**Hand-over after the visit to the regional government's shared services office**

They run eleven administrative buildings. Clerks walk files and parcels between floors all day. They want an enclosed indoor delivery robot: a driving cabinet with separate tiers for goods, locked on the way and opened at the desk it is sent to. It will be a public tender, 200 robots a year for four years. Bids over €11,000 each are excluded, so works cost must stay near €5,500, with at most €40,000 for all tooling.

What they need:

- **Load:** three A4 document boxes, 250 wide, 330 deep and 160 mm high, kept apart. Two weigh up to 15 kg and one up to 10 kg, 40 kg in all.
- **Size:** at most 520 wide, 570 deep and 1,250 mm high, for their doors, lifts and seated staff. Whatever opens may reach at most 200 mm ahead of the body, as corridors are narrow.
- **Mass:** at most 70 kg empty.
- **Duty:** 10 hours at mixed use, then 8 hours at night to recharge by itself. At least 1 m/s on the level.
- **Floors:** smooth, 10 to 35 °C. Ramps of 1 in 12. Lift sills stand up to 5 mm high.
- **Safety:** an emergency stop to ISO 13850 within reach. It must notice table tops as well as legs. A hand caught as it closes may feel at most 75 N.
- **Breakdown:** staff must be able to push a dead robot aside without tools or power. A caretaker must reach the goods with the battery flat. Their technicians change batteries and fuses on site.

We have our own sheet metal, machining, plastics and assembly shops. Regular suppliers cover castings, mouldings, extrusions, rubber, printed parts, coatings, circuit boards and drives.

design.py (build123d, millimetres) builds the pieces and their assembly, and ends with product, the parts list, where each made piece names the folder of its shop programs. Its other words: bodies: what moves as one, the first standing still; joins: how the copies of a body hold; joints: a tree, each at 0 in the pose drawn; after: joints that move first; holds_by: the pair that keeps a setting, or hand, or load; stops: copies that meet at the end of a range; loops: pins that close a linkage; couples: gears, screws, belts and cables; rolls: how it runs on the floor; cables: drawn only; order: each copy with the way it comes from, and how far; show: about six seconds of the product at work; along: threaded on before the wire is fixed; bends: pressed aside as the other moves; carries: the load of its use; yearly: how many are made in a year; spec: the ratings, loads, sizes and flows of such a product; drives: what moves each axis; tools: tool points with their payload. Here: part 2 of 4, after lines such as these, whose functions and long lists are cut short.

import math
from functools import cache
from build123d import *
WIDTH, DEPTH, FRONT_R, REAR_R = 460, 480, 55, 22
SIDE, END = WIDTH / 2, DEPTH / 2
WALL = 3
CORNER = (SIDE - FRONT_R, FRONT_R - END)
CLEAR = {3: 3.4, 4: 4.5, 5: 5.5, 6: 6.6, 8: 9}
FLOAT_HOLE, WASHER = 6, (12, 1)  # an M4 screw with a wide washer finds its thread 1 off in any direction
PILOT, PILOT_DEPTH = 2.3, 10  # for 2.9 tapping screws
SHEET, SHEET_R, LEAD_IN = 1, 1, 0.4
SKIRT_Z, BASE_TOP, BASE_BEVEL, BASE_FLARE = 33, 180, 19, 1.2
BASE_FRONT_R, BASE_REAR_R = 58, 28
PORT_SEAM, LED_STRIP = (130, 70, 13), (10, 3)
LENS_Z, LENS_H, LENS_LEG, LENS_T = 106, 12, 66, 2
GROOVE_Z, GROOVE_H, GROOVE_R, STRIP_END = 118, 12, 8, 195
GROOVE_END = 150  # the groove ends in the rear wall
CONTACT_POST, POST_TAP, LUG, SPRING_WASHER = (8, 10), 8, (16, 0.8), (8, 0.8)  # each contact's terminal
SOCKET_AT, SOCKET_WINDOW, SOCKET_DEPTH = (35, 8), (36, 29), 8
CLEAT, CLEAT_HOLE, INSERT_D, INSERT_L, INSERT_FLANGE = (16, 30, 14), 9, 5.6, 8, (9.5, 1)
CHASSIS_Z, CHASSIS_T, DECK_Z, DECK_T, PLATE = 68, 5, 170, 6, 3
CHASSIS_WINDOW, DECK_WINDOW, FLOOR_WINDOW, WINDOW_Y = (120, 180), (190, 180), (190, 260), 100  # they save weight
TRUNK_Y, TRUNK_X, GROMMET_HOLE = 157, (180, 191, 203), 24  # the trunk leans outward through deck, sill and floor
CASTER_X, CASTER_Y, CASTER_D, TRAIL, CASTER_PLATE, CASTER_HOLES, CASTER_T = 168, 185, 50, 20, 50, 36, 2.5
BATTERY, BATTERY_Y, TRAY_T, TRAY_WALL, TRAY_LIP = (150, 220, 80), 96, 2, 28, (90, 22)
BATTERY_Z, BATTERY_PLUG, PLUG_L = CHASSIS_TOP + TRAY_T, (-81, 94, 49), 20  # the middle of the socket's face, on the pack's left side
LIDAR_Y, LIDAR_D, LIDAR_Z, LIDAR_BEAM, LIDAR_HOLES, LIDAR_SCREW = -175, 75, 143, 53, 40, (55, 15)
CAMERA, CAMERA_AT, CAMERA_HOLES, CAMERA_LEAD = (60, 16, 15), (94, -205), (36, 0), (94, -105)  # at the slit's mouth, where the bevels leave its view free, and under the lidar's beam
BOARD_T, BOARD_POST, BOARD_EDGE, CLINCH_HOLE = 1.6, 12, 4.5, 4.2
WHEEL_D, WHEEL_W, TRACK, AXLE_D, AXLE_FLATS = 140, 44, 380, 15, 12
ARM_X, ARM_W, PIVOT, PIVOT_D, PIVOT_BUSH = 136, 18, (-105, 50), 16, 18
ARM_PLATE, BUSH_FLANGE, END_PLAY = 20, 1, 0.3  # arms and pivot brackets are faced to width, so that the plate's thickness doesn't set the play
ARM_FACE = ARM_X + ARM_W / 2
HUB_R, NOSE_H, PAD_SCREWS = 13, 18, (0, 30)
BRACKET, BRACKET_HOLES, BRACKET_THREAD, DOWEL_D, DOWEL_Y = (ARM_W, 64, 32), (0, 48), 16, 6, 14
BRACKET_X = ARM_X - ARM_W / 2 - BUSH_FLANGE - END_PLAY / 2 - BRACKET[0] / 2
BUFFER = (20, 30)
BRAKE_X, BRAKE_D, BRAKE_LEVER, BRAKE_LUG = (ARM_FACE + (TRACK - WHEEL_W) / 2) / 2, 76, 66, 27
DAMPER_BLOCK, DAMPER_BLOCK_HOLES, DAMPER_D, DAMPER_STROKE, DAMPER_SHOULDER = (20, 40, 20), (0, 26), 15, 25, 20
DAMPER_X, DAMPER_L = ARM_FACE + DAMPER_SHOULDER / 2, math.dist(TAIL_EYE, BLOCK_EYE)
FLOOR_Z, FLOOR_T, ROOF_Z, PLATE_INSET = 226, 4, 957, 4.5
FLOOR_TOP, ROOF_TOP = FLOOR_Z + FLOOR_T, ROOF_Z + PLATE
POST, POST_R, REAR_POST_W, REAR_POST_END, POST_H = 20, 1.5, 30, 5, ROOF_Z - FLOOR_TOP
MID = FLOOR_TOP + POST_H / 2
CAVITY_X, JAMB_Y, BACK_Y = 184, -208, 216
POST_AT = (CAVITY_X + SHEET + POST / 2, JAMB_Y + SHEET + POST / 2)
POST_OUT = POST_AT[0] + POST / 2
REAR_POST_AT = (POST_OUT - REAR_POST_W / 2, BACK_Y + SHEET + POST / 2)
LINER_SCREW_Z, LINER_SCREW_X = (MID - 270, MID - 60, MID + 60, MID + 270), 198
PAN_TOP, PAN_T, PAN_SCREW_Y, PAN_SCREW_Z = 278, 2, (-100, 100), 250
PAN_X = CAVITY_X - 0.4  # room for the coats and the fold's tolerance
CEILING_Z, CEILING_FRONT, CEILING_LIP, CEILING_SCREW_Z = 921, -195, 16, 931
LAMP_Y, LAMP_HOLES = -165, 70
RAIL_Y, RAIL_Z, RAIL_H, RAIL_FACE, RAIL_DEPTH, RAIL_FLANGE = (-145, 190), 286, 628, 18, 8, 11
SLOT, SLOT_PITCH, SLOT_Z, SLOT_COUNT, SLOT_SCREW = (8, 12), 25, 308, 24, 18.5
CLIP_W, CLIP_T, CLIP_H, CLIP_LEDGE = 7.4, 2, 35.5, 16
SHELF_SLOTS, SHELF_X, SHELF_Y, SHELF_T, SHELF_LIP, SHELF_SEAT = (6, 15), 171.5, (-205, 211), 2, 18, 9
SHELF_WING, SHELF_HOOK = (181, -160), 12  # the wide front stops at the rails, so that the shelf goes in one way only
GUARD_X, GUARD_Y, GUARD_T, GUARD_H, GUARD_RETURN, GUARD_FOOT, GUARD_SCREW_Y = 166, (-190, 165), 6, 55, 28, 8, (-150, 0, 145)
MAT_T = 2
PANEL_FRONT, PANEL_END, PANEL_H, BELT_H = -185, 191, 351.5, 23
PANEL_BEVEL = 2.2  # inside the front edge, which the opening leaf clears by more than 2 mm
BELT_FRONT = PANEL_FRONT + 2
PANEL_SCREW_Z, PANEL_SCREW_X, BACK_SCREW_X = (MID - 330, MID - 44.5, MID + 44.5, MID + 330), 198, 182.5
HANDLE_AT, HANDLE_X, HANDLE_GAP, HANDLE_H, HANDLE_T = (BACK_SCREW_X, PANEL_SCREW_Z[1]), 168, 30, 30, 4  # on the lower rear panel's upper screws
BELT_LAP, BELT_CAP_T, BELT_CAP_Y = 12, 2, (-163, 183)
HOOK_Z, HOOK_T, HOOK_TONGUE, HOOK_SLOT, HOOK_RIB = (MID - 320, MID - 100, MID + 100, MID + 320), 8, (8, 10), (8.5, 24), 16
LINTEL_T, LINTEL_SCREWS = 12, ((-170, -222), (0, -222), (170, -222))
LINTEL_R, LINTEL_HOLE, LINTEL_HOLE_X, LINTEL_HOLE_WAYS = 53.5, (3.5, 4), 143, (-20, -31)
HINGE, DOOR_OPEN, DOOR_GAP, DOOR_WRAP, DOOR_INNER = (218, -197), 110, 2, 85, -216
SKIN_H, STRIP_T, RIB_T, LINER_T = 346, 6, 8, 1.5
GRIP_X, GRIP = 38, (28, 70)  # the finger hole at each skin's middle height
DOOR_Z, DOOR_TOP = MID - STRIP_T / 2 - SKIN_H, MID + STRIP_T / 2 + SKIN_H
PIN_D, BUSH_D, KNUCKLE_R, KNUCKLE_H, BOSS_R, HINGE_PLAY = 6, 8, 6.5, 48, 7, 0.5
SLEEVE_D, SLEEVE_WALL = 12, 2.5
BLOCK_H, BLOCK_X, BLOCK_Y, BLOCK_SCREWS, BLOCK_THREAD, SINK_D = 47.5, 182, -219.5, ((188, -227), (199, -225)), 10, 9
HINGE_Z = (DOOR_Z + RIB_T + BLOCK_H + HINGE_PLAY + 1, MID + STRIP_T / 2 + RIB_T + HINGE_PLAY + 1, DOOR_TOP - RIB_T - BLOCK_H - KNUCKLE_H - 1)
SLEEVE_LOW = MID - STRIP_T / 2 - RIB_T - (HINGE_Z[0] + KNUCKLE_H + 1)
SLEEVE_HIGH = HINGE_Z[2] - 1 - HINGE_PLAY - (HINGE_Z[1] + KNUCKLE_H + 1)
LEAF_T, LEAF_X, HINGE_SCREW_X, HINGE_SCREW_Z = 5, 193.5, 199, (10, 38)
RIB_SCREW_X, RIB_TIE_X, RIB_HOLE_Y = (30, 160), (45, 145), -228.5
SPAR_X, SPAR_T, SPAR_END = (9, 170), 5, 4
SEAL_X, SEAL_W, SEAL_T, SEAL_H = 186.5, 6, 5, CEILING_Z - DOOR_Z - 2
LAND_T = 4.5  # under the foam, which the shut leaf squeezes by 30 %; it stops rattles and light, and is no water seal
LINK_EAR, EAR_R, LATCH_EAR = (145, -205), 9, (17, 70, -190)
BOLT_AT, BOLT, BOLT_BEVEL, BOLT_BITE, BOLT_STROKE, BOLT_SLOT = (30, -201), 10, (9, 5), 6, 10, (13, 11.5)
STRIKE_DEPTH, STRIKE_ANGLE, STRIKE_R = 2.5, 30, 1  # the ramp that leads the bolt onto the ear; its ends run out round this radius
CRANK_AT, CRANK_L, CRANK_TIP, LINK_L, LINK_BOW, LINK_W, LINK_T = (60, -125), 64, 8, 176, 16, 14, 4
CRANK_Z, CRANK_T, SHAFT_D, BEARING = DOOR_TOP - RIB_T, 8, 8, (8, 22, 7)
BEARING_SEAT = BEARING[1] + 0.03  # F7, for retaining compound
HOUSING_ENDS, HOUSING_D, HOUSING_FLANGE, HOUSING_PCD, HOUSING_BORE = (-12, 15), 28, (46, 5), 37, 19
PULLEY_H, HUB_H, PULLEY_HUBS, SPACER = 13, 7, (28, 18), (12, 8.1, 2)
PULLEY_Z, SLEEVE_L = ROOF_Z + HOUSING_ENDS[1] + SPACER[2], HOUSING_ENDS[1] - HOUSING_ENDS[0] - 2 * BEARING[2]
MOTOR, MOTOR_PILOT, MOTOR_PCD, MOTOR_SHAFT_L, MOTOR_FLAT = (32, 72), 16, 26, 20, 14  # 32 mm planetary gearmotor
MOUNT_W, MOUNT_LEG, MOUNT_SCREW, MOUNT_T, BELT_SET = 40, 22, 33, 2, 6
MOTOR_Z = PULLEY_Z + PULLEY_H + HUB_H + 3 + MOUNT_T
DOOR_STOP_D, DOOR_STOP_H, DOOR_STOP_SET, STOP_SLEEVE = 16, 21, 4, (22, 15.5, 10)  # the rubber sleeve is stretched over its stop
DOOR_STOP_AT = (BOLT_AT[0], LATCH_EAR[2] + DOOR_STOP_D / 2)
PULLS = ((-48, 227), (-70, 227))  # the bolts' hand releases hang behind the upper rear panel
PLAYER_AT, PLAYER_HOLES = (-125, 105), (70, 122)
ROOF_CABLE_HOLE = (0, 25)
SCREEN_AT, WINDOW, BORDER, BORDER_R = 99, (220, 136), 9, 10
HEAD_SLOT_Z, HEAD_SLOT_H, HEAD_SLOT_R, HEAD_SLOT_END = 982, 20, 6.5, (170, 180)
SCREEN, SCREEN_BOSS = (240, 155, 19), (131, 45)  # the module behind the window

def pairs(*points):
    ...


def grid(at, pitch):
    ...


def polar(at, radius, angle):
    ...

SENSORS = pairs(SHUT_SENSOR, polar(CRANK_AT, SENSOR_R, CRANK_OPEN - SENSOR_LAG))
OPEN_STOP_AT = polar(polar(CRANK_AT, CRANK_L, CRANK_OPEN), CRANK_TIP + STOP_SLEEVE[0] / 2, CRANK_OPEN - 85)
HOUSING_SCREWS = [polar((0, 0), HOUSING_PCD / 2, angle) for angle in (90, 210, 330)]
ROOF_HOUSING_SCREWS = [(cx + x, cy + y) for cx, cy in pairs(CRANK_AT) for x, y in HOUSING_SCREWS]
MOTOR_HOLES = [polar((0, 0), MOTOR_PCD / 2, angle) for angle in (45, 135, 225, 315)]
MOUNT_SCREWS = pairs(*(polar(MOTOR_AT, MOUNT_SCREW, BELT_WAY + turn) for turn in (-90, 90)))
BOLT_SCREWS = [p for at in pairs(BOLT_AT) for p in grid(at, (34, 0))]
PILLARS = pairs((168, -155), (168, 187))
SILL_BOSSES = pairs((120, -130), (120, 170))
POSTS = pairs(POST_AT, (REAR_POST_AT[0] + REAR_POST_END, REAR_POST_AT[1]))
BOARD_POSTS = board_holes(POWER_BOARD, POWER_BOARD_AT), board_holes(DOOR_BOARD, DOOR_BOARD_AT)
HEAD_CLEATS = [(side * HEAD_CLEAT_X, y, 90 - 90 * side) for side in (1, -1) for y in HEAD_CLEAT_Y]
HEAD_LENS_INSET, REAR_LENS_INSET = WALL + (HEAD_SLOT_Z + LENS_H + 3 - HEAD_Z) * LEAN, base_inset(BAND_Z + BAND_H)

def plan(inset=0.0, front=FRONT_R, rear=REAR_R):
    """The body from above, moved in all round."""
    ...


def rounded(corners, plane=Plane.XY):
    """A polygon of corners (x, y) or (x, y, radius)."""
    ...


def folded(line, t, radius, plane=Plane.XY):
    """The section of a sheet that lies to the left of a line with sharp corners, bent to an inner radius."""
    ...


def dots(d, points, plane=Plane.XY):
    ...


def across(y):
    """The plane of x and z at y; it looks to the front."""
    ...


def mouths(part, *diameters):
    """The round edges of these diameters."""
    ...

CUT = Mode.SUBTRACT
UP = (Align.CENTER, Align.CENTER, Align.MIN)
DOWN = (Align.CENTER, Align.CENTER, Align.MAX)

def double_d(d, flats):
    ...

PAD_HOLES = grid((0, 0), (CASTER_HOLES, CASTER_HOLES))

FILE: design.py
@cache
def make_caster_pad():
    """About the swivel's axis; it reaches inward under the arm's nose."""
    inner, outer = ARM_X - ARM_W / 2 - CASTER_X, CASTER_PLATE / 2
    with BuildPart() as pad:
        with BuildSketch():
            with Locations(((inner + outer) / 2, 0)):
                RectangleRounded(outer - inner, CASTER_PLATE, 5)
            add(dots(5, PAD_HOLES), mode=CUT)
            add(dots(CLEAR[6], grid((ARM_X - CASTER_X, 0), PAD_SCREWS)), mode=CUT)
        extrude(amount=CHASSIS_T)
    return pad.part


BRACKET_BORE = PIVOT[1] - CHASSIS_Z


def bracket_blank(width):
    with BuildPart() as blank:
        y, low = BRACKET[1] / 2, -BRACKET[2]
        extrude(rounded([(-y, 0), (-y, low, 8), (y, low, 8), (y, 0)], Plane.YZ), width / 2, both=True)
    return blank.part


@cache
def make_pivot_bracket():
    """A block under the chassis, placed by a dowel; a set screw from below holds the pin."""
    with BuildPart() as bracket:
        add(bracket_blank(BRACKET[0]))
        extrude(dots(PIVOT_D, [(0, BRACKET_BORE)], Plane.YZ), BRACKET[0], both=True, mode=CUT)
        extrude(dots(DOWEL_D, [(0, DOWEL_Y)]), -BRACKET[2], mode=CUT)
        chamfer(mouths(bracket, PIVOT_D, DOWEL_D), LEAD_IN)
        extrude(dots(6, grid((0, 0), BRACKET_HOLES)), -BRACKET_THREAD, mode=CUT)
        extrude(dots(5, grid((0, 0), BRACKET_HOLES)), -BRACKET_THREAD - 3, mode=CUT)
        extrude(dots(5, [(0, 0)], Plane.XY.offset(BRACKET_BORE)), -BRACKET[2], mode=CUT)
    return bracket.part


@cache
def make_damper_block():
    """Stands on the chassis in line with the arm, and takes the damper's lower eye."""
    with BuildPart() as block:
        Box(*DAMPER_BLOCK, align=UP)
        extrude(dots(6, [(0, DAMPER_BLOCK[2] / 2)], Plane.YZ), DAMPER_BLOCK[0], both=True, mode=CUT)
        extrude(dots(5, grid((0, 0), DAMPER_BLOCK_HOLES)), DAMPER_BLOCK[2], mode=CUT)
    return block.part


PIN_BAR, PIVOT_PLAY, PIN_TIP, CLIP_GROOVE = 18, 0.02, 4, (12, 1.35)  # groove for DIN 6799 size 12
PIN_SHOULDER, PIN_GRIP = BRACKET_X - BRACKET[0] / 2 - 0.3, ARM_FACE + BUSH_FLANGE + END_PLAY / 2


@cache
def make_pivot_pin():
    """One shaft right across the base, which keeps the two rockers and their wheels parallel."""
    with BuildPart() as pin:
        Cylinder((PIVOT_D - PIVOT_PLAY) / 2, 2 * (PIN_GRIP + PIN_TIP))
        chamfer(pin.edges().filter_by(GeomType.CIRCLE), 0.5)
        with BuildSketch(Plane.XY.offset(PIN_GRIP), Plane.XY.offset(-PIN_GRIP - CLIP_GROOVE[1])):
            Circle(PIVOT_D)
            Circle(CLIP_GROOVE[0] / 2, mode=CUT)
        extrude(amount=CLIP_GROOVE[1], mode=CUT)
        Cylinder(PIN_BAR / 2, 2 * PIN_SHOULDER)
    return pin.part


# ---- cabinet frame

@cache
def make_floor_plate():
    with BuildPart() as floor:
        with BuildSketch():
            add(plan(PLATE_INSET))
            RectangleRounded(*FLOOR_WINDOW, 25, mode=CUT)
            for d, points in ((CLEAR[6], POSTS), (CLEAR[8], PILLARS), (CLEAR[3], SILL_BOSSES + list(LINTEL_SCREWS)), (GROMMET_HOLE, [(TRUNK_X[2], TRUNK_Y)])):
                add(dots(d, points), mode=CUT)
        extrude(amount=FLOOR_T)
    return floor.part


@cache
def make_roof_plate():
    """Carries the door drives, the bolts and the head's electronics"""
    with BuildPart() as roof:
        with BuildSketch():
            add(plan(PLATE_INSET))
            for d, points in ((CLEAR[6], POSTS), (FLOAT_HOLE, [c[:2] for c in HEAD_CLEATS]), (CLEAR[3], list(LINTEL_SCREWS) + ROOF_HOUSING_SCREWS),
                              (GROMMET_HOLE, [(TRUNK_X[2], TRUNK_Y), ROOF_CABLE_HOLE]), (HOUSING_D + 0.3, pairs(CRANK_AT)), (CLEAR[5], pairs(OPEN_STOP_AT)), (4, MOUNT_SCREWS),
                              (8, SENSORS + list(PULLS)), (3, BOLT_SCREWS + grid(PLAYER_AT, PLAYER_HOLES)), (CLINCH_HOLE, BOARD_POSTS[1])):
                add(dots(d, points), mode=CUT)
            with Locations(*pairs(BOLT_AT)):
                RectangleRounded(BOLT + 1.5, BOLT + 1.5, 1, mode=CUT)
            with Locations(*pairs(DOOR_STOP_AT)):
                SlotCenterToCenter(DOOR_STOP_SET, CLEAR[5], rotation=90, mode=CUT)  # sets the shut leaf under its bolt
        extrude(amount=PLATE)
    return roof.part


POST_THREAD = 16


def hook_slots():
    """They are long, so that the hooks' heights don't matter and the panels may grow when warm."""
    with BuildSketch(Plane.XZ) as slots:
        with Locations(*[(0, z - FLOOR_TOP) for z in HOOK_Z]):
            SlotOverall(*HOOK_SLOT[::-1], rotation=90)
    return slots.sketch


@cache
def make_front_post():
    """Its holes run through, so that it serves on either side when turned half round; its round edges clear the liner's bend."""
    with BuildPart() as post:
        with BuildSketch():
            RectangleRounded(POST, POST, POST_R)
        extrude(amount=POST_H)
        for plane in (Plane.XY, Plane((0, 0, POST_H), z_dir=(0, 0, -1))):
            extrude(dots(6, [(0, 0)], plane), POST_THREAD, mode=CUT)
            extrude(dots(5, [(0, 0)], plane), POST_THREAD + 3, mode=CUT)
        extrude(dots(CLEAR[4], [(HINGE_SCREW_X - POST_AT[0], z + dz - FLOOR_TOP) for z in HINGE_Z for dz in HINGE_SCREW_Z], Plane.XZ), POST, both=True, mode=CUT)
        extrude(hook_slots(), POST, both=True, mode=CUT)
        extrude(dots(4, [(0, z - FLOOR_TOP) for z in LINER_SCREW_Z], Plane.YZ), POST, both=True, mode=CUT)
    return post.part


REAR_POST_HOLES = [(x - REAR_POST_AT[0], z - FLOOR_TOP) for x, heights in ((LINER_SCREW_X, LINER_SCREW_Z), (PANEL_SCREW_X, PANEL_SCREW_Z), (BACK_SCREW_X, PANEL_SCREW_Z)) for z in heights]


@cache
def make_rear_post():
    with BuildPart() as post:
        Box(REAR_POST_W, POST, POST_H, align=UP)
        for plane in (Plane((REAR_POST_END, 0, 0)), Plane((REAR_POST_END, 0, POST_H), z_dir=(0, 0, -1))):
            extrude(dots(6, [(0, 0)], plane), POST_THREAD, mode=CUT)
            extrude(dots(5, [(0, 0)], plane), POST_THREAD + 3, mode=CUT)
        extrude(dots(4, REAR_POST_HOLES, Plane.XZ), POST, both=True, mode=CUT)
    return post.part


def lintel_outline():
    x, back = POST_OUT + 0.5, JAMB_Y - 0.5
    return rounded([(-SIDE, CORNER[1] - 1), (-SIDE, -END, LINTEL_R), (SIDE, -END, LINTEL_R), (SIDE, CORNER[1] - 1),
                    (x + 2, CORNER[1] - 1), (x + 2, back, 3.2), (-x - 2, back, 3.2), (-x - 2, CORNER[1] - 1)])


@cache
def make_threshold():
    """Under the doors, turned over."""
    with BuildPart() as threshold:
        extrude(lintel_outline(), -LINTEL_T)
        extrude(dots(PILOT, LINTEL_SCREWS), -PILOT_DEPTH, mode=CUT)
    return threshold.part


def lintel_holes():
    """Planes that look into the small holes of its front and corners."""
    spots = [((LINTEL_HOLE_X, -END), -90)] + [(polar((SIDE - LINTEL_R, LINTEL_R - END), LINTEL_R, way), way) for way in LINTEL_HOLE_WAYS]
    inward = lambda side, way: (-side * math.cos(math.radians(way)), -math.sin(math.radians(way)), 0)
    return [Plane((side * x, y, -LINTEL_T / 2), z_dir=inward(side, way)) for side in (1, -1) for (x, y), way in spots]


@cache
def make_lintel():
    with BuildPart() as lintel:
        add(make_threshold())
        with Locations(*lintel_holes()):
            Cylinder(LINTEL_HOLE[0] / 2, 2 * LINTEL_HOLE[1], mode=CUT)
            with Locations((0, 0, LINTEL_HOLE[1])):
                Cone(LINTEL_HOLE[0] / 2, 0, 0.3 * LINTEL_HOLE[0], align=UP, mode=CUT)  # the drill's point
    return lintel.part


# ---- cavity

LINER_H = POST_H - 1


@cache
def make_right_liner():
    """Its front flange is the jamb."""
    x = CAVITY_X
    with BuildPart() as liner:
        extrude(folded([(POST_OUT, BACK_Y - SHEET), (x + SHEET, BACK_Y - SHEET), (x + SHEET, JAMB_Y + SHEET), (POST_OUT, JAMB_Y + SHEET)][::-1], SHEET, SHEET_R), LINER_H)
        extrude(dots(CLEAR[4], [(HINGE_SCREW_X, z + dz - FLOOR_TOP) for z in HINGE_Z for dz in HINGE_SCREW_Z], across(JAMB_Y)), 3, both=True, mode=CUT)
        extrude(dots(CLEAR[4], [(LINER_SCREW_X, z - FLOOR_TOP) for z in LINER_SCREW_Z], across(BACK_Y)), 3, both=True, mode=CUT)
        extrude(dots(CLEAR[4], [(POST_AT[1], z - FLOOR_TOP) for z in LINER_SCREW_Z], Plane.YZ.offset(x)), SHEET, mode=CUT)
        extrude(dots(CLEAR[3], [(y, z - FLOOR_TOP) for y in PAN_SCREW_Y for z in (PAN_SCREW_Z, CEILING_SCREW_Z)], Plane.YZ.offset(x)), SHEET, mode=CUT)
    return liner.part


@cache
def make_left_liner():
    with BuildPart() as liner:
        add(make_right_liner())
        mirror(about=Plane.YZ, mode=Mode.REPLACE)
    return liner.part


@cache
def make_rear_liner():
    with BuildPart() as liner:
        with BuildSketch():
            RectangleRounded(2 * POST_OUT, LINER_H, 2)
            with Locations(*pairs(*[(LINER_SCREW_X, z - MID) for z in LINER_SCREW_Z])):
                Circle(CLEAR[4] / 2, mode=CUT)
        extrude(amount=SHEET)
    return liner.part


@cache
def make_rail():
    """A hat section with its face toward -x; it is spot welded to the liner."""
    y, back = RAIL_FACE / 2, RAIL_DEPTH - SHEET
    heights = [SLOT_Z - RAIL_Z + k * SLOT_PITCH for k in range(SLOT_COUNT)]
    with BuildPart() as rail:
        extrude(folded([(back, y + RAIL_FLANGE), (back, y), (0, y), (0, -y), (back, -y), (back, -y - RAIL_FLANGE)], SHEET, SHEET_R), RAIL_H)
        with BuildSketch(Plane.YZ):
            with Locations(*[(0, z + SLOT[1] / 2) for z in heights]):
                Rectangle(*SLOT)
            with Locations(*[(0, z + SLOT_SCREW) for z in heights]):
                Circle(PILOT / 2)
        extrude(amount=SHEET, mode=CUT)
    return rail.part


@cache
def make_shelf_clip():
    """A stiff bracket: its tab stands in a slot of the rail, a screw keeps it there, and its ledge carries the shelf"""
    with BuildPart() as clip:
        extrude(folded([(-CLIP_LEDGE, CLIP_H - CLIP_T), (-CLIP_T, CLIP_H - CLIP_T), (-CLIP_T, 0), (6.5, 0)], CLIP_T, CLIP_T, Plane.XZ), CLIP_W / 2, both=True)
        extrude(dots(3.2, [(0, SLOT_SCREW)], Plane.YZ), -CLIP_T, mode=CUT)
    return clip.part


def tray(x, front, rear, lip, t):
    """A top at z = 0 with four lips folded down."""
    relief = 2 * t + 1
    with BuildPart() as part:
        extrude(folded([(x, -lip), (x, 0), (-x, 0), (-x, -lip)], t, t, across(rear - relief)), rear - front - 2 * relief, dir=(0, -1, 0))
        extrude(folded([(rear, -lip), (rear, 0), (front, 0), (front, -lip)], t, t, Plane.YZ), x - relief, both=True)
    return part.part


GUARD_SCREWS = pairs(*[(GUARD_X - GUARD_T / 2, y) for y in GUARD_SCREW_Y])


@cache
def make_shelf():
    """Its side lips hook under the rear clips, so that it can't tip, and their notches drop over the front ones."""
    (front, rear), (wing, waist), t, lip, relief = SHELF_Y, SHELF_WING, SHELF_T, SHELF_LIP, 2 * SHELF_T + 1
    half = CLIP_W / 2 + 0.3
    hook, under = RAIL_Y[1] - half, -SHELF_SEAT - CLIP_T - 1
    with BuildPart() as shelf:
        for x, start, end in ((wing, front + relief, waist), (SHELF_X, waist + 3, rear - relief)):
            extrude(folded([(x, -lip), (x, 0), (-x, 0), (-x, -lip)], t, t, across(start)), end - start, dir=(0, 1, 0))
        extrude(folded([(rear, -lip), (rear, 0), (front + relief, 0)], t, t, Plane.YZ), SHELF_X - relief, both=True)
        extrude(folded([(front + relief, 0), (front, 0), (front, -lip)], t, t, Plane.YZ), wing - relief, both=True)
        notch = [(RAIL_Y[0] - half, -SHELF_SEAT), (RAIL_Y[0] + half, -SHELF_SEAT), (RAIL_Y[0] + half, 2 - lip), (RAIL_Y[0] + half + 2, -lip), (RAIL_Y[0] - half - 2, -lip), (RAIL_Y[0] - half, 2 - lip)]
        slot = [(hook, -SHELF_SEAT), (rear - relief, -SHELF_SEAT), (rear - relief, -lip), (hook + SHELF_HOOK, -lip), (hook + SHELF_HOOK, under - 2), (hook + SHELF_HOOK - 3, under), (hook, under)]
        for cut in (notch, slot):
            extrude(rounded(cut, Plane.YZ), WIDTH, both=True, mode=CUT)
        extrude(dots(CLEAR[3], GUARD_SCREWS), -t, mode=CUT)
    return shelf.part


@cache
def make_right_guard():
    tip = GUARD_X - GUARD_RETURN
    toe = tip - GUARD_FOOT - 1
    with BuildPart() as guard:
        extrude(folded([(toe, GUARD_Y[0]), (GUARD_X, GUARD_Y[0]), (GUARD_X, GUARD_Y[1])], GUARD_T, GUARD_T), GUARD_H)
        extrude(rounded([(tip, GUARD_H), (tip, MAT_T, GUARD_FOOT), (toe, MAT_T), (toe, GUARD_H)], across(GUARD_Y[0])), -GUARD_T, mode=CUT)
        top = guard.edges().group_by(Axis.Z)[-1]
        fillet([top.sort_by(Axis.X)[0], top.sort_by(Axis.Y)[-1]], 12)
        extrude(dots(PILOT, GUARD_SCREWS[:len(GUARD_SCREW_Y)]), PILOT_DEPTH, mode=CUT)
        with Locations(*[(x, y, PILOT_DEPTH) for x, y in GUARD_SCREWS[:len(GUARD_SCREW_Y)]]):
            Cone(PILOT / 2, 0, 0.3 * PILOT, align=UP, mode=CUT)  # the drill's point
    return guard.part


@cache
def make_left_guard():
    with BuildPart() as guard:
        add(make_right_guard())
        mirror(about=Plane.YZ, mode=Mode.REPLACE)
    return guard.part


def mat(x, front, rear):
    with BuildPart() as part:
        extrude(rounded([(-x, front, 12), (x, front, 12), (x, rear, 12), (-x, rear, 12)]), MAT_T)
    return part.part


@cache
def make_shelf_mat():
    return mat(GUARD_X - GUARD_T - 1, GUARD_Y[0] + GUARD_T + 1, SHELF_Y[1] - 5)


@cache
def make_floor_mat():
    return mat(CAVITY_X - 9, JAMB_Y + 6, BACK_Y - 7)


@cache
def make_floor_pan():
    with BuildPart() as pan:
        add(tray(PAN_X, JAMB_Y, BACK_Y - 1, PAN_TOP - FLOOR_TOP, PAN_T))
        extrude(dots(PILOT, [(y, PAN_SCREW_Z - PAN_TOP) for y in PAN_SCREW_Y], Plane.YZ), WIDTH, both=True, mode=CUT)
    return pan.part


@cache
def make_ceiling():
    x, rear = PAN_X, BACK_Y - 1
    with BuildPart() as ceiling:
        extrude(folded([(-x, CEILING_LIP), (-x, 0), (x, 0), (x, CEILING_LIP)], SHEET, SHEET_R, across(rear)), rear - CEILING_FRONT - 12, dir=(0, -1, 0))
        extrude(folded([(CEILING_FRONT + 14, SHEET), (CEILING_FRONT, SHEET), (CEILING_FRONT, SHEET - 12)], SHEET, SHEET_R, Plane.YZ), x - 4, both=True)
        extrude(dots(PILOT, [(y, CEILING_SCREW_Z - CEILING_Z) for y in PAN_SCREW_Y], Plane.YZ), WIDTH, both=True, mode=CUT)
        extrude(dots(CLEAR[4], grid((0, LAMP_Y), (LAMP_HOLES, 0))), SHEET, mode=CUT)
        extrude(dots(9, [(0, LAMP_Y)]), SHEET, mode=CUT)  # the lamp's lead
    return ceiling.part


@cache
def make_seal():
    with BuildPart() as seal:
        Box(SEAL_W, SEAL_T, SEAL_H, align=(Align.MIN, Align.MAX, Align.MIN))
    return seal.part


@cache
def make_seal_land():
    with BuildPart() as land:
        Box(SEAL_W, LAND_T, SEAL_H, align=(Align.MIN, Align.MAX, Align.MIN))
    return land.part


# ---- side and rear panels

def side_panel_blank(stock=0):
    with BuildPart() as blank:
        extrude(folded([(SIDE, PANEL_FRONT - stock), (SIDE, END), (PANEL_END, END)], WALL, REAR_R - WALL), PANEL_H / 2, both=True)
        extrude(dots(CLEAR[4], grid((PANEL_SCREW_X, 0), (0, PANEL_SCREW_Z[1] - PANEL_SCREW_Z[0])), across(END)), WALL, mode=CUT)
    return blank.part


@cache
def make_side_panel():
    """Alike above and below its middle, so that it serves on the left when turned over."""
    with BuildPart() as panel:
        add(side_panel_blank())
        chamfer(panel.edges().filter_by(Axis.Z).group_by(Axis.Y)[0].sort_by(Axis.X)[0], PANEL_BEVEL)
    return panel.part


@cache
def make_rear_panel():
    # the rear's two screwed panels
    with BuildPart() as panel:
        with BuildSketch():
            Rectangle(2 * PANEL_END - 2, PANEL_H + BELT_H / 2 - 0.5)
            with Locations(*grid((0, (BELT_H / 2 - 0.5) / 2), (2 * BACK_SCREW_X, PANEL_SCREW_Z[1] - PANEL_SCREW_Z[0]))):
                Circle(CLEAR[4] / 2, mode=CUT)
        extrude(amount=WALL)
    return panel.part


@cache
def make_push_handle():
    """A dead robot is pushed here, at half height, as a push at the head may tip it."""
    x, foot, out = HANDLE_X, PANEL_END - 1, END + HANDLE_GAP
    with BuildPart() as handle:
        extrude(folded([(-foot, END), (-x, END), (-x, out), (x, out), (x, END), (foot, END)], HANDLE_T, HANDLE_T), HANDLE_H / 2, both=True)
        chamfer(handle.edges().group_by(Axis.Z)[0] + handle.edges().group_by(Axis.Z)[-1], 1)
        extrude(dots(CLEAR[4], pairs((BACK_SCREW_X, 0)), across(END)), HANDLE_T, both=True, mode=CUT)
    return handle.part


BELT_Y = (BELT_FRONT + 2, END - REAR_R - 1)


@cache
def make_side_belt():
    """Bonded behind the gap between the upper and lower panel."""
    with BuildPart() as belt:
        Box(BELT_Y[1] - BELT_Y[0], BELT_H + 2 * BELT_LAP, WALL, align=UP)
    return belt.part


@cache
def make_belt_cap():
    """With the belt's corner, it spaces the two panels when they are bonded."""
    with BuildPart() as cap:
        Box(BELT_CAP_Y[0] - BELT_FRONT, BELT_H, BELT_CAP_T, align=UP)
    return cap.part


@cache
def make_belt_corner():
    x, y = SIDE - WALL + BELT_CAP_T, END - WALL + BELT_CAP_T
    with BuildPart() as corner:
        extrude(folded([(x, BELT_CAP_Y[1]), (x, y), (PANEL_END, y)], BELT_CAP_T, REAR_R - WALL), BELT_H / 2, both=True)
    return corner.part


@cache
def make_panel_hook():
    """Bonded along a side panel and into its rear corner, which places it; its tapered tongue enters the front post up to a shoulder"""
    x, rear, y, (wide, long) = SIDE - WALL, END - WALL, POST_AT[1] + POST / 2 + 0.5, HOOK_TONGUE
    inner, outer = POST_AT[0] - wide / 2, POST_AT[0] + wide / 2
    tongue = [(inner, y), (inner, y - long + 4), (inner + 2, y - long), (outer - 2, y - long), (outer, y - long + 4), (outer, y)]
    outline = [(x, PANEL_FRONT + 5), (x, rear, REAR_R - WALL), (POST_OUT + 2, rear), (x - HOOK_RIB, rear - 30, 4), (x - HOOK_RIB, y + 45, 6), (inner - 4, y + 15, 4), (inner - 4, y),
               *tongue, (POST_OUT, y), (POST_OUT + 4, PANEL_FRONT + 5)]
    with BuildPart() as hook:
        extrude(rounded(outline), HOOK_T / 2, both=True)
    return hook.part

# ---- doors: drawn for the right leaf; each piece is alike on both faces, so that the left leaf has them turned over

DOOR_EDGE = DOOR_GAP / 2


@cache
def make_door_skin():
    with BuildPart() as skin:
        with BuildSketch():
            with BuildLine():
                for radius in (FRONT_R, FRONT_R - WALL):
                    Line((DOOR_EDGE, CORNER[1] - radius), polar(CORNER, radius, -90))
                    CenterArc(CORNER, radius, -90, DOOR_WRAP)
                Line((DOOR_EDGE, -END), (DOOR_EDGE, WALL - END))
                Line(polar(CORNER, FRONT_R, DOOR_WRAP - 90), polar(CORNER, FRONT_R - WALL, DOOR_WRAP - 90))
            make_face()
        extrude(amount=SKIN_H)
        with BuildSketch(across(-END)):
            with Locations((GRIP_X, SKIN_H / 2)):
                RectangleRounded(*GRIP, 12)
        extrude(amount=2 * WALL, both=True, mode=CUT)
    return skin.part


def rib_outline(radius=FRONT_R - WALL, ears=False):
    """The leaf's section out to the given corner radius, with the boss round the hinge pin."""
    neck, wrap = HINGE[0] - BOSS_R, polar(CORNER, radius, DOOR_WRAP - 90)
    with BuildSketch() as rib:
        with BuildLine():
            Polyline((neck, HINGE[1]), (neck, DOOR_INNER), (DOOR_EDGE, DOOR_INNER), (DOOR_EDGE, CORNER[1] - radius), polar(CORNER, radius, -90))
            CenterArc(CORNER, radius, -90, DOOR_WRAP)
            Line(wrap, (HINGE[0], HINGE[1] + BOSS_R))
            CenterArc(HINGE, BOSS_R, 90, 90)
        make_face()
        roots = [(neck, DOOR_INNER)]
        if ears:
            (x, y), (inner, outer, rear) = LINK_EAR, LATCH_EAR
            with Locations((x, y - EAR_R)):
                SlotCenterToCenter(2 * EAR_R, 2 * EAR_R, rotation=90)
            add(rounded([(inner, DOOR_INNER - 1), (outer, DOOR_INNER - 1), (outer, rear, 4), (inner, rear, 4)]))
            with Locations(BOLT_AT):
                RectangleRounded(*BOLT_SLOT, 1, mode=CUT)
            roots += [(u, DOOR_INNER) for u in (x - EAR_R, x + EAR_R, inner, outer)]
        fillet([rib.vertices().sort_by_distance((*p, 0))[0] for p in roots], 4.5)
    return rib.sketch


RIB_SCREWS, RIB_TIES = [(x, RIB_HOLE_Y) for x in RIB_SCREW_X], [(x, RIB_HOLE_Y) for x in RIB_TIE_X]
PIN_HOLE, STRIP_HOLE = PIN_D + 0.1, PIN_D + 0.5
BLOCK_SINKS = [Pos(*at, z) * Rot(turn, 0, 0) for at in BLOCK_SCREWS for z, turn in ((RIB_T, 0), (0, 180))]


def rib_blank(ears=False):
    with BuildPart() as blank:
        extrude(rib_outline(ears=ears), RIB_T, dir=(0, 0, 1))
    return blank.part


@cache
def make_door_rib():
    with BuildPart() as rib:
        add(rib_blank())
        for d, points in ((PIN_HOLE, [HINGE]), (4, RIB_SCREWS), (CLEAR[4], RIB_TIES)):
            extrude(dots(d, points), RIB_T, mode=CUT)
        chamfer(mouths(rib, PIN_HOLE), LEAD_IN)
        with Locations(*BLOCK_SINKS):
            CounterSinkHole(CLEAR[4] / 2, SINK_D / 2, RIB_T, 90)
    return rib.part


@cache
def make_top_rib():
    """With a set screw that holds the hinge pin, and ears for the link and the bolt"""
    with BuildPart() as rib:
        add(rib_blank(ears=True))
        for d, points in ((PIN_HOLE, [HINGE]), (4, RIB_SCREWS), (5, [LINK_EAR])):
            extrude(dots(d, points), RIB_T, mode=CUT)
        chamfer(mouths(rib, PIN_HOLE), LEAD_IN)
        with Locations(*BLOCK_SINKS):
            CounterSinkHole(CLEAR[4] / 2, SINK_D / 2, RIB_T, 90)
        extrude(dots(3, [(HINGE[0], RIB_T / 2)], across(HINGE[1])), -BOSS_R - 1, mode=CUT)
        # a strike ramp on each face, as the left leaf's rib is turned over
        with BuildSketch(Plane.XY.offset(RIB_T)):
            with Locations((BOLT_AT[0], LATCH_EAR[2] + STRIKE_R)):
                SlotCenterToCenter(BOLT_SLOT[0], 2 * (STRIKE_R + STRIKE_DEPTH / math.tan(math.radians(STRIKE_ANGLE))))
        strike = extrude(amount=-STRIKE_DEPTH, taper=90 - STRIKE_ANGLE, mode=CUT)
        mirror(strike, Plane.XY.offset(RIB_T / 2), mode=CUT)
    return rib.part


@cache
def make_door_strip():
    with BuildPart() as strip:
        extrude(rib_outline(FRONT_R), STRIP_T, dir=(0, 0, 1))
        for d, points in ((STRIP_HOLE, [HINGE]), (CLEAR[4], RIB_TIES)):
            extrude(dots(d, points), STRIP_T, mode=CUT)
    return strip.part


DOOR_LINER_H = SKIN_H - 2 * RIB_T


@cache
def make_door_liner():
    """The leaf's inner face and its carrier: a return closes the free edge, and two flanges take the ribs."""
    t, h, y, reach = LINER_T, DOOR_LINER_H, DOOR_INNER, WALL + 0.5 - END
    with BuildPart() as liner:
        extrude(folded([(HINGE[0] - 9, y), (DOOR_EDGE, y), (DOOR_EDGE, reach)], t, t, Plane.XY.offset(2 * t + 1)), h - 4 * t - 2, dir=(0, 0, 1))
        extrude(folded([(reach + 1, 0), (y, 0), (y, h), (reach + 1, h)], t, t, Plane.YZ.offset(DOOR_EDGE + 2 * t + 1)), CORNER[0], dir=(1, 0, 0))
        extrude(dots(CLEAR[4], RIB_SCREWS + RIB_TIES), h, mode=CUT)
    return liner.part


SPAR_W = DOOR_INNER - LINER_T + END - WALL


@cache
def make_door_spar():
    """Bonded between liner and skin along each upright edge, which closes the leaf to a box against twisting"""
    with BuildPart() as spar:
        Box(SPAR_W, DOOR_LINER_H - 2 * SPAR_END, SPAR_T)
    return spar.part


def hinge_outline():
    front, x = JAMB_Y - LEAF_T, HINGE[0] - KNUCKLE_R
    heel, shoulder = (x - 1, front), polar(HINGE, KNUCKLE_R, -37)
    with BuildSketch() as hinge:
        with BuildLine():
            Polyline((x, HINGE[1]), (x, JAMB_Y), (LEAF_X, JAMB_Y), (LEAF_X, front), heel, shoulder)
            CenterArc(HINGE, KNUCKLE_R, -37, 217)
        make_face()
        fillet([hinge.vertices().sort_by_distance((*p, 0))[0] for p in ((x, JAMB_Y), heel)], 5.5)
    return hinge.sketch


@cache
def make_hinge():
    with BuildPart() as hinge:
        extrude(hinge_outline(), KNUCKLE_H, dir=(0, 0, 1))
        extrude(dots(BUSH_D, [HINGE]), KNUCKLE_H, mode=CUT)
        chamfer(mouths(hinge, BUSH_D), LEAD_IN)
        extrude(dots(4, [(HINGE_SCREW_X, z) for z in HINGE_SCREW_Z], across(JAMB_Y)), LEAF_T, mode=CUT)
    return hinge.part


def tube(outer, inner, length):
    with BuildPart() as part:
        Cylinder(outer / 2, length, align=UP)
        Hole(inner / 2)
    return part.part


@cache
def make_hinge_pin():
    with BuildPart() as pin:
        Cylinder(PIN_D / 2, DOOR_TOP - DOOR_Z, align=UP)
        chamfer(mouths(pin, PIN_D), LEAD_IN)
    return pin.part


def block_outline():
    radius, neck = FRONT_R - WALL, HINGE[0] - BOSS_R
    start = -math.degrees(math.acos((BLOCK_X - CORNER[0]) / radius))
    with BuildSketch() as block:
        with BuildLine():
            Polyline((neck, HINGE[1]), (neck, BLOCK_Y), (BLOCK_X, BLOCK_Y), polar(CORNER, radius, start))
            CenterArc(CORNER, radius, start, DOOR_WRAP - 90 - start)
            Line(polar(CORNER, radius, DOOR_WRAP - 90), (HINGE[0], HINGE[1] + BOSS_R))
            CenterArc(HINGE, BOSS_R, 90, 90)
        make_face()
        fillet(block.vertices().sort_by_distance((neck, BLOCK_Y, 0))[0], 4.5)
    return block.sketch


@cache
def make_pin_block():
    """Screwed to an end rib; it holds the hinge pin right beside the knuckle"""
    with BuildPart() as block:
        extrude(block_outline(), BLOCK_H, dir=(0, 0, 1))
        extrude(dots(PIN_HOLE, [HINGE]), BLOCK_H, mode=CUT)
        chamfer(mouths(block, PIN_HOLE), LEAD_IN)
        for z, way in ((0, 1), (BLOCK_H, -1)):
            extrude(dots(4, BLOCK_SCREWS, Plane.XY.offset(z)), way * BLOCK_THREAD, mode=CUT)
            extrude(dots(3.3, BLOCK_SCREWS, Plane.XY.offset(z)), way * (BLOCK_THREAD + 2), mode=CUT)
    return block.part


@cache
def make_lower_sleeve():
    return tube(SLEEVE_D, SLEEVE_D - 2 * SLEEVE_WALL, SLEEVE_LOW)


@cache
def make_upper_sleeve():
    return tube(SLEEVE_D, SLEEVE_D - 2 * SLEEVE_WALL, SLEEVE_HIGH)


# ---- door drives

def hull(a, b, span):
    """Two circles of radii a and b, span apart along x, and what lies between them."""
    angle = math.degrees(math.acos((a - b) / span))
    with BuildSketch() as outline:
        with BuildLine():
            CenterArc((0, 0), a, angle, 360 - 2 * angle)
            CenterArc((span, 0), b, -angle, 2 * angle)
            for way in (1, -1):
                Line(polar((0, 0), a, way * angle), polar((span, 0), b, way * angle))
        make_face()
    return outline.sketch


CRANK_HUB, FLAT, FLAT_L, SHAFT_PLAY, MOTOR_SHAFT_D = 12, 0.6, 7.5, 0.02, 6


def crank_blank():
    with BuildPart() as blank:
        extrude(hull(CRANK_HUB, CRANK_TIP, CRANK_L), CRANK_T, dir=(0, 0, 1))
    return blank.part


@cache
def make_crank():
    with BuildPart() as crank:
        add(crank_blank())
        Hole(SHAFT_D / 2)
        with Locations((CRANK_L, 0)):
            Hole(2.5)
        chamfer(mouths(crank, SHAFT_D), LEAD_IN)
        extrude(dots(4, [(0, CRANK_T / 2)], Plane.YZ), -CRANK_HUB, mode=CUT)
    return crank.part


@cache
def make_link():
    """Bowed, to pass the front post when the leaf is open."""
    with BuildPart() as link:
        with BuildSketch():
            with BuildLine(mode=Mode.PRIVATE):
                bow = ThreePointArc((0, 0), (LINK_L / 2, -LINK_BOW), (LINK_L, 0))
            SlotArc(bow, LINK_W)
            with Locations((0, 0), (LINK_L, 0)):
                Circle(BUSH_D / 2, mode=CUT)
        extrude(amount=LINK_T, dir=(0, 0, 1))
        chamfer(mouths(link, BUSH_D), LEAD_IN)
    return link.part


SHAFT_L, COLLAR_D = PULLEY_Z + PULLEY_H + HUB_H - CRANK_Z, 11.5
COLLAR_TOP = ROOF_Z + HOUSING_ENDS[0] - CRANK_Z


@cache
def make_crank_shaft():
    """Its collar lies between crank and bearings; each end has a flat for a set screw."""
    with BuildPart() as shaft:
        Cylinder((SHAFT_D - SHAFT_PLAY) / 2, SHAFT_L, align=UP)
        chamfer(shaft.edges().filter_by(GeomType.CIRCLE), LEAD_IN)
        extrude(dots(COLLAR_D, [(0, 0)], Plane.XY.offset(CRANK_T)), COLLAR_TOP - CRANK_T)
        with Locations((FLAT - SHAFT_D / 2, 0, 0), (FLAT - SHAFT_D / 2, 0, SHAFT_L)):
            Box(2, SHAFT_D, 2 * FLAT_L, align=(Align.MAX, Align.CENTER, Align.CENTER), mode=CUT)
    return shaft.part


@cache
def make_bearing_housing():
    """Stands through the roof plate, with a 608 bearing against a shoulder in each end."""
    low, high = HOUSING_ENDS
    with BuildPart() as housing:
        extrude(dots(HOUSING_D, [(0, 0)], Plane.XY.offset(low)), high - low)
        chamfer(housing.edges().group_by(Axis.Z)[-1], LEAD_IN)
        Cylinder(HOUSING_FLANGE[0] / 2, HOUSING_FLANGE[1], align=DOWN)
        with Locations(Pos(0, 0, high), Pos(0, 0, low) * Rot(180, 0, 0)):
            CounterBoreHole(HOUSING_BORE / 2, BEARING_SEAT / 2, BEARING[2])
        chamfer([e for e in mouths(housing, BEARING_SEAT) if round(e.center().Z) in HOUSING_ENDS], LEAD_IN)
        with Locations(*HOUSING_SCREWS):
            Hole(1.5)
    return housing.part


@cache
def make_motor_mount():
    """A hat over the small pulley, open along the belt; its slots tension the belt."""
    top, flange = MOTOR_Z - MOUNT_T - ROOF_TOP, MOUNT_SCREW + 8
    with BuildPart() as mount:
        extrude(folded([(-flange, 0), (-MOUNT_LEG, 0), (-MOUNT_LEG, top), (MOUNT_LEG, top), (MOUNT_LEG, 0), (flange, 0)], MOUNT_T, MOUNT_T, Plane.YZ), MOUNT_W / 2, both=True)
        with BuildSketch():
            with GridLocations(0, 2 * MOUNT_SCREW, 1, 2):
                SlotCenterToCenter(BELT_SET, CLEAR[4])
        extrude(amount=MOUNT_T, mode=CUT)
        for d, points in ((MOTOR_PILOT + 0.3, [(0, 0)]), (CLEAR[3], MOTOR_HOLES)):
            extrude(dots(d, points, Plane.XY.offset(top)), MOUNT_T, mode=CUT)
    return mount.part


@cache
def make_pulley_spacer():
    """Bears on the upper bearing's inner ring only."""
    return tube(*SPACER)


@cache
def make_bearing_sleeve():
    """Lies between the inner rings, so that collar and pulley hold the shaft both ways."""
    return tube(*SPACER[:2], SLEEVE_L)


@cache
def make_door_stop():
    """Hangs from the roof plate; the top rib's ear shuts against one, and the crank opens against another, short of dead centre."""
    with BuildPart() as stop:
        Cylinder(DOOR_STOP_D / 2, DOOR_STOP_H, align=UP)
        chamfer(stop.edges().filter_by(GeomType.CIRCLE), 0.5)
        Hole(2.5)
    return stop.part


# ---- standard parts

@cache
def button_screw(d, length):
    """ISO 7380."""
    head, high, key = {3: (5.7, 1.65, 2), 4: (7.6, 2.2, 2.5), 5: (9.5, 2.75, 3), 6: (10.5, 3.3, 4)}[d]
    with BuildPart() as screw:
        Cone(head / 2, head / 4 + 0.4, high, align=UP)
        Cylinder(d / 2, length, align=DOWN)
        with BuildSketch(Plane.XY.offset(high)):
            RegularPolygon(key / 2, 6, major_radius=False)
        extrude(amount=-0.6 * high, mode=CUT)
    return screw.part


@cache
def washer_screw(washer=WASHER, length=12):
    """A button head screw M4 with its captive washer, which stands on z = 0."""
    with BuildPart() as screw:
        Cylinder(washer[0] / 2, washer[1], align=UP)
        with Locations((0, 0, washer[1])):
            add(button_screw(4, length))
    return screw.part


@cache
def dowel(d, length):
    """ISO 2338."""
    with BuildPart() as pin:
        Cylinder(d / 2, length, align=UP)
        chamfer(pin.edges().filter_by(GeomType.CIRCLE), d / 10)
    return pin.part


@cache
def cap_screw(d, length):
    """ISO 4762."""
    head, key = {4: (7, 3), 5: (8.5, 4), 6: (10, 5), 8: (13, 6)}[d]
    with BuildPart() as screw:
        Cylinder(head / 2, d, align=UP)
        Cylinder(d / 2, length, align=DOWN)
        with BuildSketch(Plane.XY.offset(d)):
            RegularPolygon(key / 2, 6, major_radius=False)
        extrude(amount=-d / 2, mode=CUT)
    return screw.part


@cache
def sunk_screw(d, length):
    """ISO 10642."""
    with BuildPart() as screw:
        Cone(d / 2, 1.12 * d, 0.62 * d, align=DOWN)
        Cylinder(d / 2, length, align=DOWN)
    return screw.part


@cache
def tapping_screw(length):
    with BuildPart() as screw:
        Cylinder(2.75, 2.4, align=UP)
        Cylinder(1.45, length - 2.3, align=DOWN)
        with Locations((0, 0, 2.3 - length)):
            Cone(0.3, 1.45, 2.3, align=DOWN)
    return screw.part


@cache
def set_screw(d, length):
    with BuildPart() as screw:
        Cylinder(d / 2, length, align=DOWN)
        chamfer(screw.edges().group_by(Axis.Z)[0], d / 5)
    return screw.part


@cache
def shoulder_screw(d, shoulder):
    """6 across with M5 x 8, or 8 across with M6 x 11."""
    head, high, core, reach = {6: (10, 4.5, 5, 8), 8: (13, 5.5, 6, 11)}[d]
    with BuildPart() as screw:
        Cylinder(head / 2, high, align=UP)
        Cylinder(d / 2 - 0.01, shoulder, align=DOWN)
        Cylinder(core / 2, shoulder + reach, align=DOWN)
    return screw.part


@cache
def nut(d, flats, high):
    with BuildPart() as part:
        with BuildSketch():
            RegularPolygon(flats / 2, 6, major_radius=False)
            Circle(d / 2, mode=CUT)
        extrude(amount=high)
    return part.part


@cache
def sleeve(outer, inner, low, high):
    """Clinch standoffs and bearing rings."""
    with BuildPart() as part:
        with BuildSketch(Plane.XY.offset(low)):
            Circle(outer / 2)
            Circle(inner / 2, mode=CUT)
        extrude(amount=high - low)
    return part.part


@cache
def flanged_insert():
    """Its flange stands on z = 0; the knurl, 6.3 across, is left off"""
    with BuildPart() as insert:
        Cylinder(INSERT_FLANGE[0] / 2, INSERT_FLANGE[1], align=UP)
        Cylinder(INSERT_D / 2 + 0.05, INSERT_FLANGE[1] + INSERT_L, align=UP)
        Hole(2)
    return insert.part


@cache
def ring_lug():
    """Its barrel points to -x."""
    with BuildPart() as lug:
        with BuildSketch():
            Circle(4)
            Rectangle(LUG[0], 3, align=(Align.MAX, Align.CENTER))
            Circle(2.15, mode=CUT)
        extrude(amount=LUG[1])
        extrude(dots(3.6, [(0, 2)], Plane.YZ.offset(-LUG[0])), LUG[0] / 2)
    return lug.part


@cache
def e_clip():
    with BuildPart() as clip:
        with BuildSketch():
            Circle(11.5)
            Circle(CLIP_GROOVE[0] / 2, mode=CUT)
            Rectangle(14, 10.3, align=(Align.MIN, Align.CENTER), mode=CUT)
        extrude(amount=1.3)
    return clip.part


@cache
def bush(bore, outer, length, flange):
    """A flanged polymer bush, oversize for its press fit in an H7 bore; the flange stands on z = 0."""
    with BuildPart() as part:
        Cylinder(flange / 2, BUSH_FLANGE, align=UP)
        Cylinder((outer + 0.06) / 2, length - BUSH_FLANGE, align=DOWN)
        chamfer(part.edges().group_by(Axis.Z)[0], LEAD_IN)
        Hole((bore + 0.05) / 2)
    return part.part


@cache
def grommet(hole, panel):
    with BuildPart() as part:
        Cylinder(hole / 2, panel, align=UP)
        with Locations((0, 0, -1.5), (0, 0, panel)):
            Cylinder(hole / 2 + 2, 1.5, align=UP)
        Hole(hole / 2 - 1.5)
    return part.part


@cache
def buffer():
    with BuildPart() as part:
        Cylinder(BUFFER[0] / 2, BUFFER[1], align=UP)
        Cylinder(2.5, 6, align=DOWN)
    return part.part


@cache
def cable_holder():
    """A foot on z = 0, a stem, and a tie round the trunk's three cables."""
    out = TRUNK_X[2] + 1.5 - CAVITY_X - SHEET
    with BuildPart() as holder:
        Box(26, 20, 2, align=UP)
        Box(8, 5, out, align=UP)
        for wall, mode in ((1.2, Mode.ADD), (0, CUT)):
            with BuildSketch(Plane.XZ):
                with Locations((0, out)):
                    SlotOverall(16.2 + 2 * wall, 5.2 + 2 * wall)
            extrude(amount=2.5, both=True, mode=mode)
    return holder.part


# ---- bought units, by their outsides and mounting holes

AXLE_COLLAR = TRACK / 2 - WHEEL_W / 2 - ARM_FACE
AXLE_OUT, RIM_D = AXLE_COLLAR + ARM_W + 4, 116


@cache
def hub_stator():
    """Along z, from the wheel's inner face outward."""
    with BuildPart() as stator:
        with BuildSketch(Plane.XY.offset(-AXLE_COLLAR)):
            Circle(AXLE_D / 2)
            Rectangle(AXLE_D, AXLE_FLATS, mode=Mode.INTERSECT)
        extrude(amount=AXLE_COLLAR - AXLE_OUT)
        extrude(dots(20, [(0, 0)], Plane.XY.offset(-AXLE_COLLAR)), AXLE_COLLAR - 0.5)
        extrude(dots(AXLE_D, [(0, 0)], Plane.XY.offset(-1)), WHEEL_W - 2)
        extrude(dots(96, [(0, 0)], Plane.XY.offset(10)), WHEEL_W - 20)
    return stator.part


@cache
def hub_brake():
    """On the stator's collar: its release lever points to +x, and the lug beside it takes the sheath of a Bowden cable."""
    with BuildPart() as brake:
        Cylinder(BRAKE_D / 2, AXLE_COLLAR - 2.5)
        chamfer(brake.edges().filter_by(GeomType.CIRCLE), 1)
        with Locations((BRAKE_LEVER + 4, 0, 0)):
            Box(BRAKE_LEVER - 20, 10, 4, align=(Align.MAX, Align.CENTER, Align.CENTER))
        with Locations((BRAKE_LEVER + 4, -BRAKE_LUG, 0)):
            Box(BRAKE_LEVER - 15, 6, 8, align=(Align.MAX, Align.MIN, Align.CENTER))
        extrude(dots(1.5, [(BRAKE_LEVER, 0)], Plane.XZ), BRAKE_LUG)
        Hole(10)
    return brake.part


@cache
def hub_rotor():
    with BuildPart() as rotor:
        Cylinder(RIM_D / 2, WHEEL_W, align=UP)
        chamfer(rotor.edges().filter_by(GeomType.CIRCLE), 2)
        extrude(dots(97.5, [(0, 0)], Plane.XY.offset(9.5)), WHEEL_W - 19, mode=CUT)
        extrude(dots(AXLE_D + 0.1, [(0, 0)]), WHEEL_W - 2.8, mode=CUT)
    return rotor.part


@cache
def hub_tyre():
    with BuildPart() as tyre:
        with BuildSketch(Plane.XZ):
            with BuildLine():
                shoulder = WHEEL_D / 2 - 7
                Polyline((shoulder, 2), (RIM_D / 2, 2), (RIM_D / 2, WHEEL_W - 2), (shoulder, WHEEL_W - 2))
                ThreePointArc((shoulder, WHEEL_W - 2), (WHEEL_D / 2, WHEEL_W / 2), (shoulder, 2))
            make_face()
        revolve(axis=Axis.Z)
    return tyre.part


PISTON, PISTON_Z, DAMPER_ROD = (12, 6), 55, 6


def damper_eye():
    """A bushed eye about x, with its neck along z."""
    with BuildPart() as eye:
        extrude(dots(14, [(0, 0)], Plane.YZ), DAMPER_SHOULDER / 2 - 0.1, both=True)
        Cylinder(4.5, 10, align=UP)
        extrude(dots(8.05, [(0, 0)], Plane.YZ), DAMPER_SHOULDER, both=True, mode=CUT)
    return eye.part


@cache
def damper_tube():
    """From its eye along z."""
    with BuildPart() as case:
        add(damper_eye())
        extrude(dots(DAMPER_D, [(0, 0)], Plane.XY.offset(9)), DAMPER_L - 31)
        extrude(dots(PISTON[0] + 0.1, [(0, 0)], Plane.XY.offset(PISTON_Z - 10)), DAMPER_STROKE + PISTON[1], mode=CUT)
        extrude(dots(DAMPER_ROD + 0.1, [(0, 0)], Plane.XY.offset(PISTON_Z)), DAMPER_L, mode=CUT)
    return case.part


@cache
def damper_rod():
    with BuildPart() as rod:
        with Locations(Pos(0, 0, DAMPER_L) * Rot(180, 0, 0)):
            add(damper_eye())
        extrude(dots(DAMPER_ROD, [(0, 0)], Plane.XY.offset(PISTON_Z)), DAMPER_L - PISTON_Z - 8)
        extrude(dots(PISTON[0], [(0, 0)], Plane.XY.offset(PISTON_Z)), PISTON[1])
    return rod.part


@cache
def caster_plate():
    with BuildPart() as plate:
        with BuildSketch(Plane.XY.offset(CHASSIS_Z)):
            RectangleRounded(CASTER_PLATE, CASTER_PLATE, 5)
            with GridLocations(CASTER_HOLES, CASTER_HOLES, 2, 2):
                Circle(CLEAR[5] / 2, mode=CUT)
        extrude(amount=-CASTER_T)
        with Locations((0, 0, CHASSIS_Z - CASTER_T)):
            Cylinder(17, 4, align=DOWN)
            Cylinder(5, 14, align=DOWN)
        with Locations((0, 0, CHASSIS_Z - CASTER_T - 11)):
            Cylinder(7, 3, align=DOWN)
    return plate.part


@cache
def caster_fork():
    top, axle = CHASSIS_Z - CASTER_T - 4.1, CASTER_D / 2
    with BuildPart() as fork:
        with Locations((0, 0, top)):
            Cylinder(19, 10.5, align=DOWN)
        extrude(rounded([(12, top - 10), (-18, top - 10), (-TRAIL - 14, axle, 8), (-TRAIL, axle - 14, 8), (12, axle + 8, 10)], Plane.YZ), 5, both=True)
        with Locations((0, 0, top)):
            Cylinder(5.05, 10.1, align=DOWN, mode=CUT)
        with Locations((0, 0, top - 6.8)):
            Cylinder(7.1, 3.2, align=DOWN, mode=CUT)
        extrude(dots(8.1, [(-TRAIL, axle)], Plane.YZ), 6, both=True, mode=CUT)
    return fork.part


@cache
def caster_wheels():
    with BuildPart() as wheels:
        with Locations((0, 0, -13), (0, 0, 13)):
            Cylinder(CASTER_D / 2, 15)
        fillet(wheels.edges().filter_by(GeomType.CIRCLE), 3)
        Cylinder(4, 20)
    return wheels.part


@cache
def cased_unit(size, holes, screw):
    """A case on a 3 mm foot plate with its screw holes."""
    with BuildPart() as unit:
        with BuildSketch():
            RectangleRounded(*size[:2], 4)
        extrude(amount=size[2])
        chamfer(unit.edges().group_by(Axis.Z)[-1], 1.5)
        with BuildSketch():
            RectangleRounded(max(size[0], holes[0] + 10), max(size[1], holes[1] + 10), 4)
            with Locations(*grid((0, 0), holes)):
                Circle(CLEAR[screw] / 2, mode=CUT)
        extrude(amount=3)
    return unit.part


DRIVER, COMPUTER, IMU, CONTACTOR, FUSE, PLAYER, RELAY = (128, 96, 31), (130, 110, 36), (26, 26, 14), (42, 44, 42), (42, 46, 24), (84, 112, 24), (78, 100, 22.5)
PLUG_TONGUE, POLE = (6, 8, 20), 6


@cache
def battery():
    with BuildPart() as pack:
        with BuildSketch():
            RectangleRounded(*BATTERY[:2], 6)
        extrude(amount=BATTERY[2])
        fillet(pack.edges().group_by(Axis.Z)[0] + pack.edges().group_by(Axis.Z)[-1], 3)
        with Locations(BATTERY_PLUG):
            Box(12, 12, 24, align=(Align.MIN, Align.CENTER, Align.CENTER))  # XT90 socket; it looks sideways, over the fuse holder
            Box(*PLUG_TONGUE, align=(Align.MIN, Align.CENTER, Align.CENTER), mode=CUT)
    return pack.part


@cache
def pack_plug():
    """From the socket's face toward -x; its split contacts are oversize, and grip."""
    with BuildPart() as plug:
        Box(PLUG_L, 11, 23, align=(Align.MAX, Align.CENTER, Align.CENTER))
        fillet(plug.edges().filter_by(Axis.X), 2)
        extrude(dots(4.2, grid((0, 0), (0, 2 * POLE)), Plane.YZ.offset(-PLUG_L)), PLUG_L - 1, mode=CUT)  # the leads run in to the solder cups
        Box(PLUG_TONGUE[0], PLUG_TONGUE[1] + 0.06, PLUG_TONGUE[2], align=(Align.MIN, Align.CENTER, Align.CENTER))
    return plug.part


@cache
def lidar():
    with BuildPart() as unit:
        Cylinder(LIDAR_D / 2, 35, align=UP)
        with Locations((0, 0, 35)):
            Cone(31, 29, 23, align=UP)
        extrude(dots(6, pairs((8, LIDAR_BEAM)), across(-27)), 5, mode=CUT)  # the beam's windows
        extrude(dots(3, grid((0, 0), (LIDAR_HOLES, LIDAR_HOLES))), 7, mode=CUT)
    return unit.part


CAMERA_LENS = 10


@cache
def depth_camera():
    with BuildPart() as camera:
        Box(*CAMERA, align=UP)
        fillet(camera.edges().filter_by(Axis.Y), 2)
        extrude(dots(7, [(x, CAMERA_LENS) for x in (-10, 0, 10)], across(-CAMERA[1] / 2)), -0.5, mode=CUT)
        extrude(dots(3, grid((0, 0), CAMERA_HOLES)), 6, mode=CUT)
    return camera.part


@cache
def key_switch():
    with BuildPart() as switch:
        Cylinder(11.5, 2, align=UP)
        Cylinder(8, 4, align=UP)
        extrude(double_d(19, 16), -30)
        with Locations((0, 0, 4)):
            Box(2, 8, 10, align=DOWN, mode=CUT)
    return switch.part


@cache
def sonar():
    with BuildPart() as sensor:
        Cylinder(10, 2, align=UP)
        Cylinder(8, 20, align=DOWN)
    return sensor.part


@cache
def panel_unit(head, proud, thread, deep):
    """A switch or socket with a flange on z = 0 and its threaded body behind."""
    with BuildPart() as unit:
        Cylinder(head / 2, 2, align=UP)
        Cylinder(thread / 2, proud, align=UP)
        Cylinder(thread / 2, deep, align=DOWN)
        with Locations((0, 0, proud)):
            Cylinder(thread / 2 - 2, proud - 2, align=DOWN, mode=CUT)
    return unit.part


@cache
def dust_cap():
    """The socket's rubber cap, hanging by its tether; z points out of the robot."""
    out, drop = SOCKET_DEPTH + WALL + 2.5, 33
    with BuildPart() as cap:
        with BuildSketch():
            Circle(10.5)
            Circle(8.05, mode=CUT)
        extrude(amount=1)
        tether = [(-10, 0), (-12.4, 0), (-12.4, out - 1), (-drop + 6, out - 1), (-drop + 6, out + 1.4), (-10, out + 1.4)]
        extrude(rounded(tether, Plane.YZ), 1.8, both=True)
        extrude(dots(23, [(0, -drop)], Plane.XY.offset(out - 1)), 4)
        extrude(dots(20, [(0, -drop)], Plane.XY.offset(out - 1)), 15)
        fillet(cap.edges().group_by(Axis.Z)[-1], 2.5)
    return cap.part


@cache
def light_strip():
    with BuildPart() as strip:
        Box(LENS_LEG - 6, *LED_STRIP, align=UP)
    return strip.part


HEAD_LIGHT = (HEAD_LENS_INSET + LENS_T, REAR_R, HEAD_SLOT_END)
REAR_LIGHT = (REAR_LENS_INSET + LENS_T, BASE_REAR_R - BASE_FLARE, (GROOVE_END, STRIP_END + 2))


@cache
def corner_light(inset, radius, ends):
    """A strip that is stuck round the inside of a rear corner's lens."""
    x, y = SIDE - inset, END - inset
    with BuildPart() as strip:
        extrude(folded([(x, ends[1]), (x, y), (ends[0], y)], LED_STRIP[1], radius - inset - LED_STRIP[1]), LED_STRIP[0] / 2, both=True)
    return strip.part


@cache
def lamp():
    with BuildPart() as bar:
        with BuildSketch():
            RectangleRounded(LAMP_HOLES + 16, 20, 5)
        extrude(amount=-9)
        extrude(dots(4, grid((0, 0), (LAMP_HOLES, 0))), -7, mode=CUT)
    return bar.part


@cache
def touchscreen():
    with BuildPart() as screen:
        Box(*SCREEN, align=DOWN)
        with BuildSketch():
            RectangleRounded(WINDOW[0] - 1, WINDOW[1] - 1, 2)
        extrude(amount=2.5)
    return screen.part


@cache
def speaker():
    with BuildPart() as unit:
        Cylinder(26, 3, align=DOWN)
        with Locations((0, 0, -3)):
            Cone(14, 23, 9, align=DOWN)
        Cylinder(14, 20, align=DOWN)
        Cone(8, 21.5, 6, align=DOWN, mode=CUT)
    return unit.part


@cache
def antenna():
    with BuildPart() as patch:
        Box(70, 18, 1.5, align=DOWN)
    return patch.part
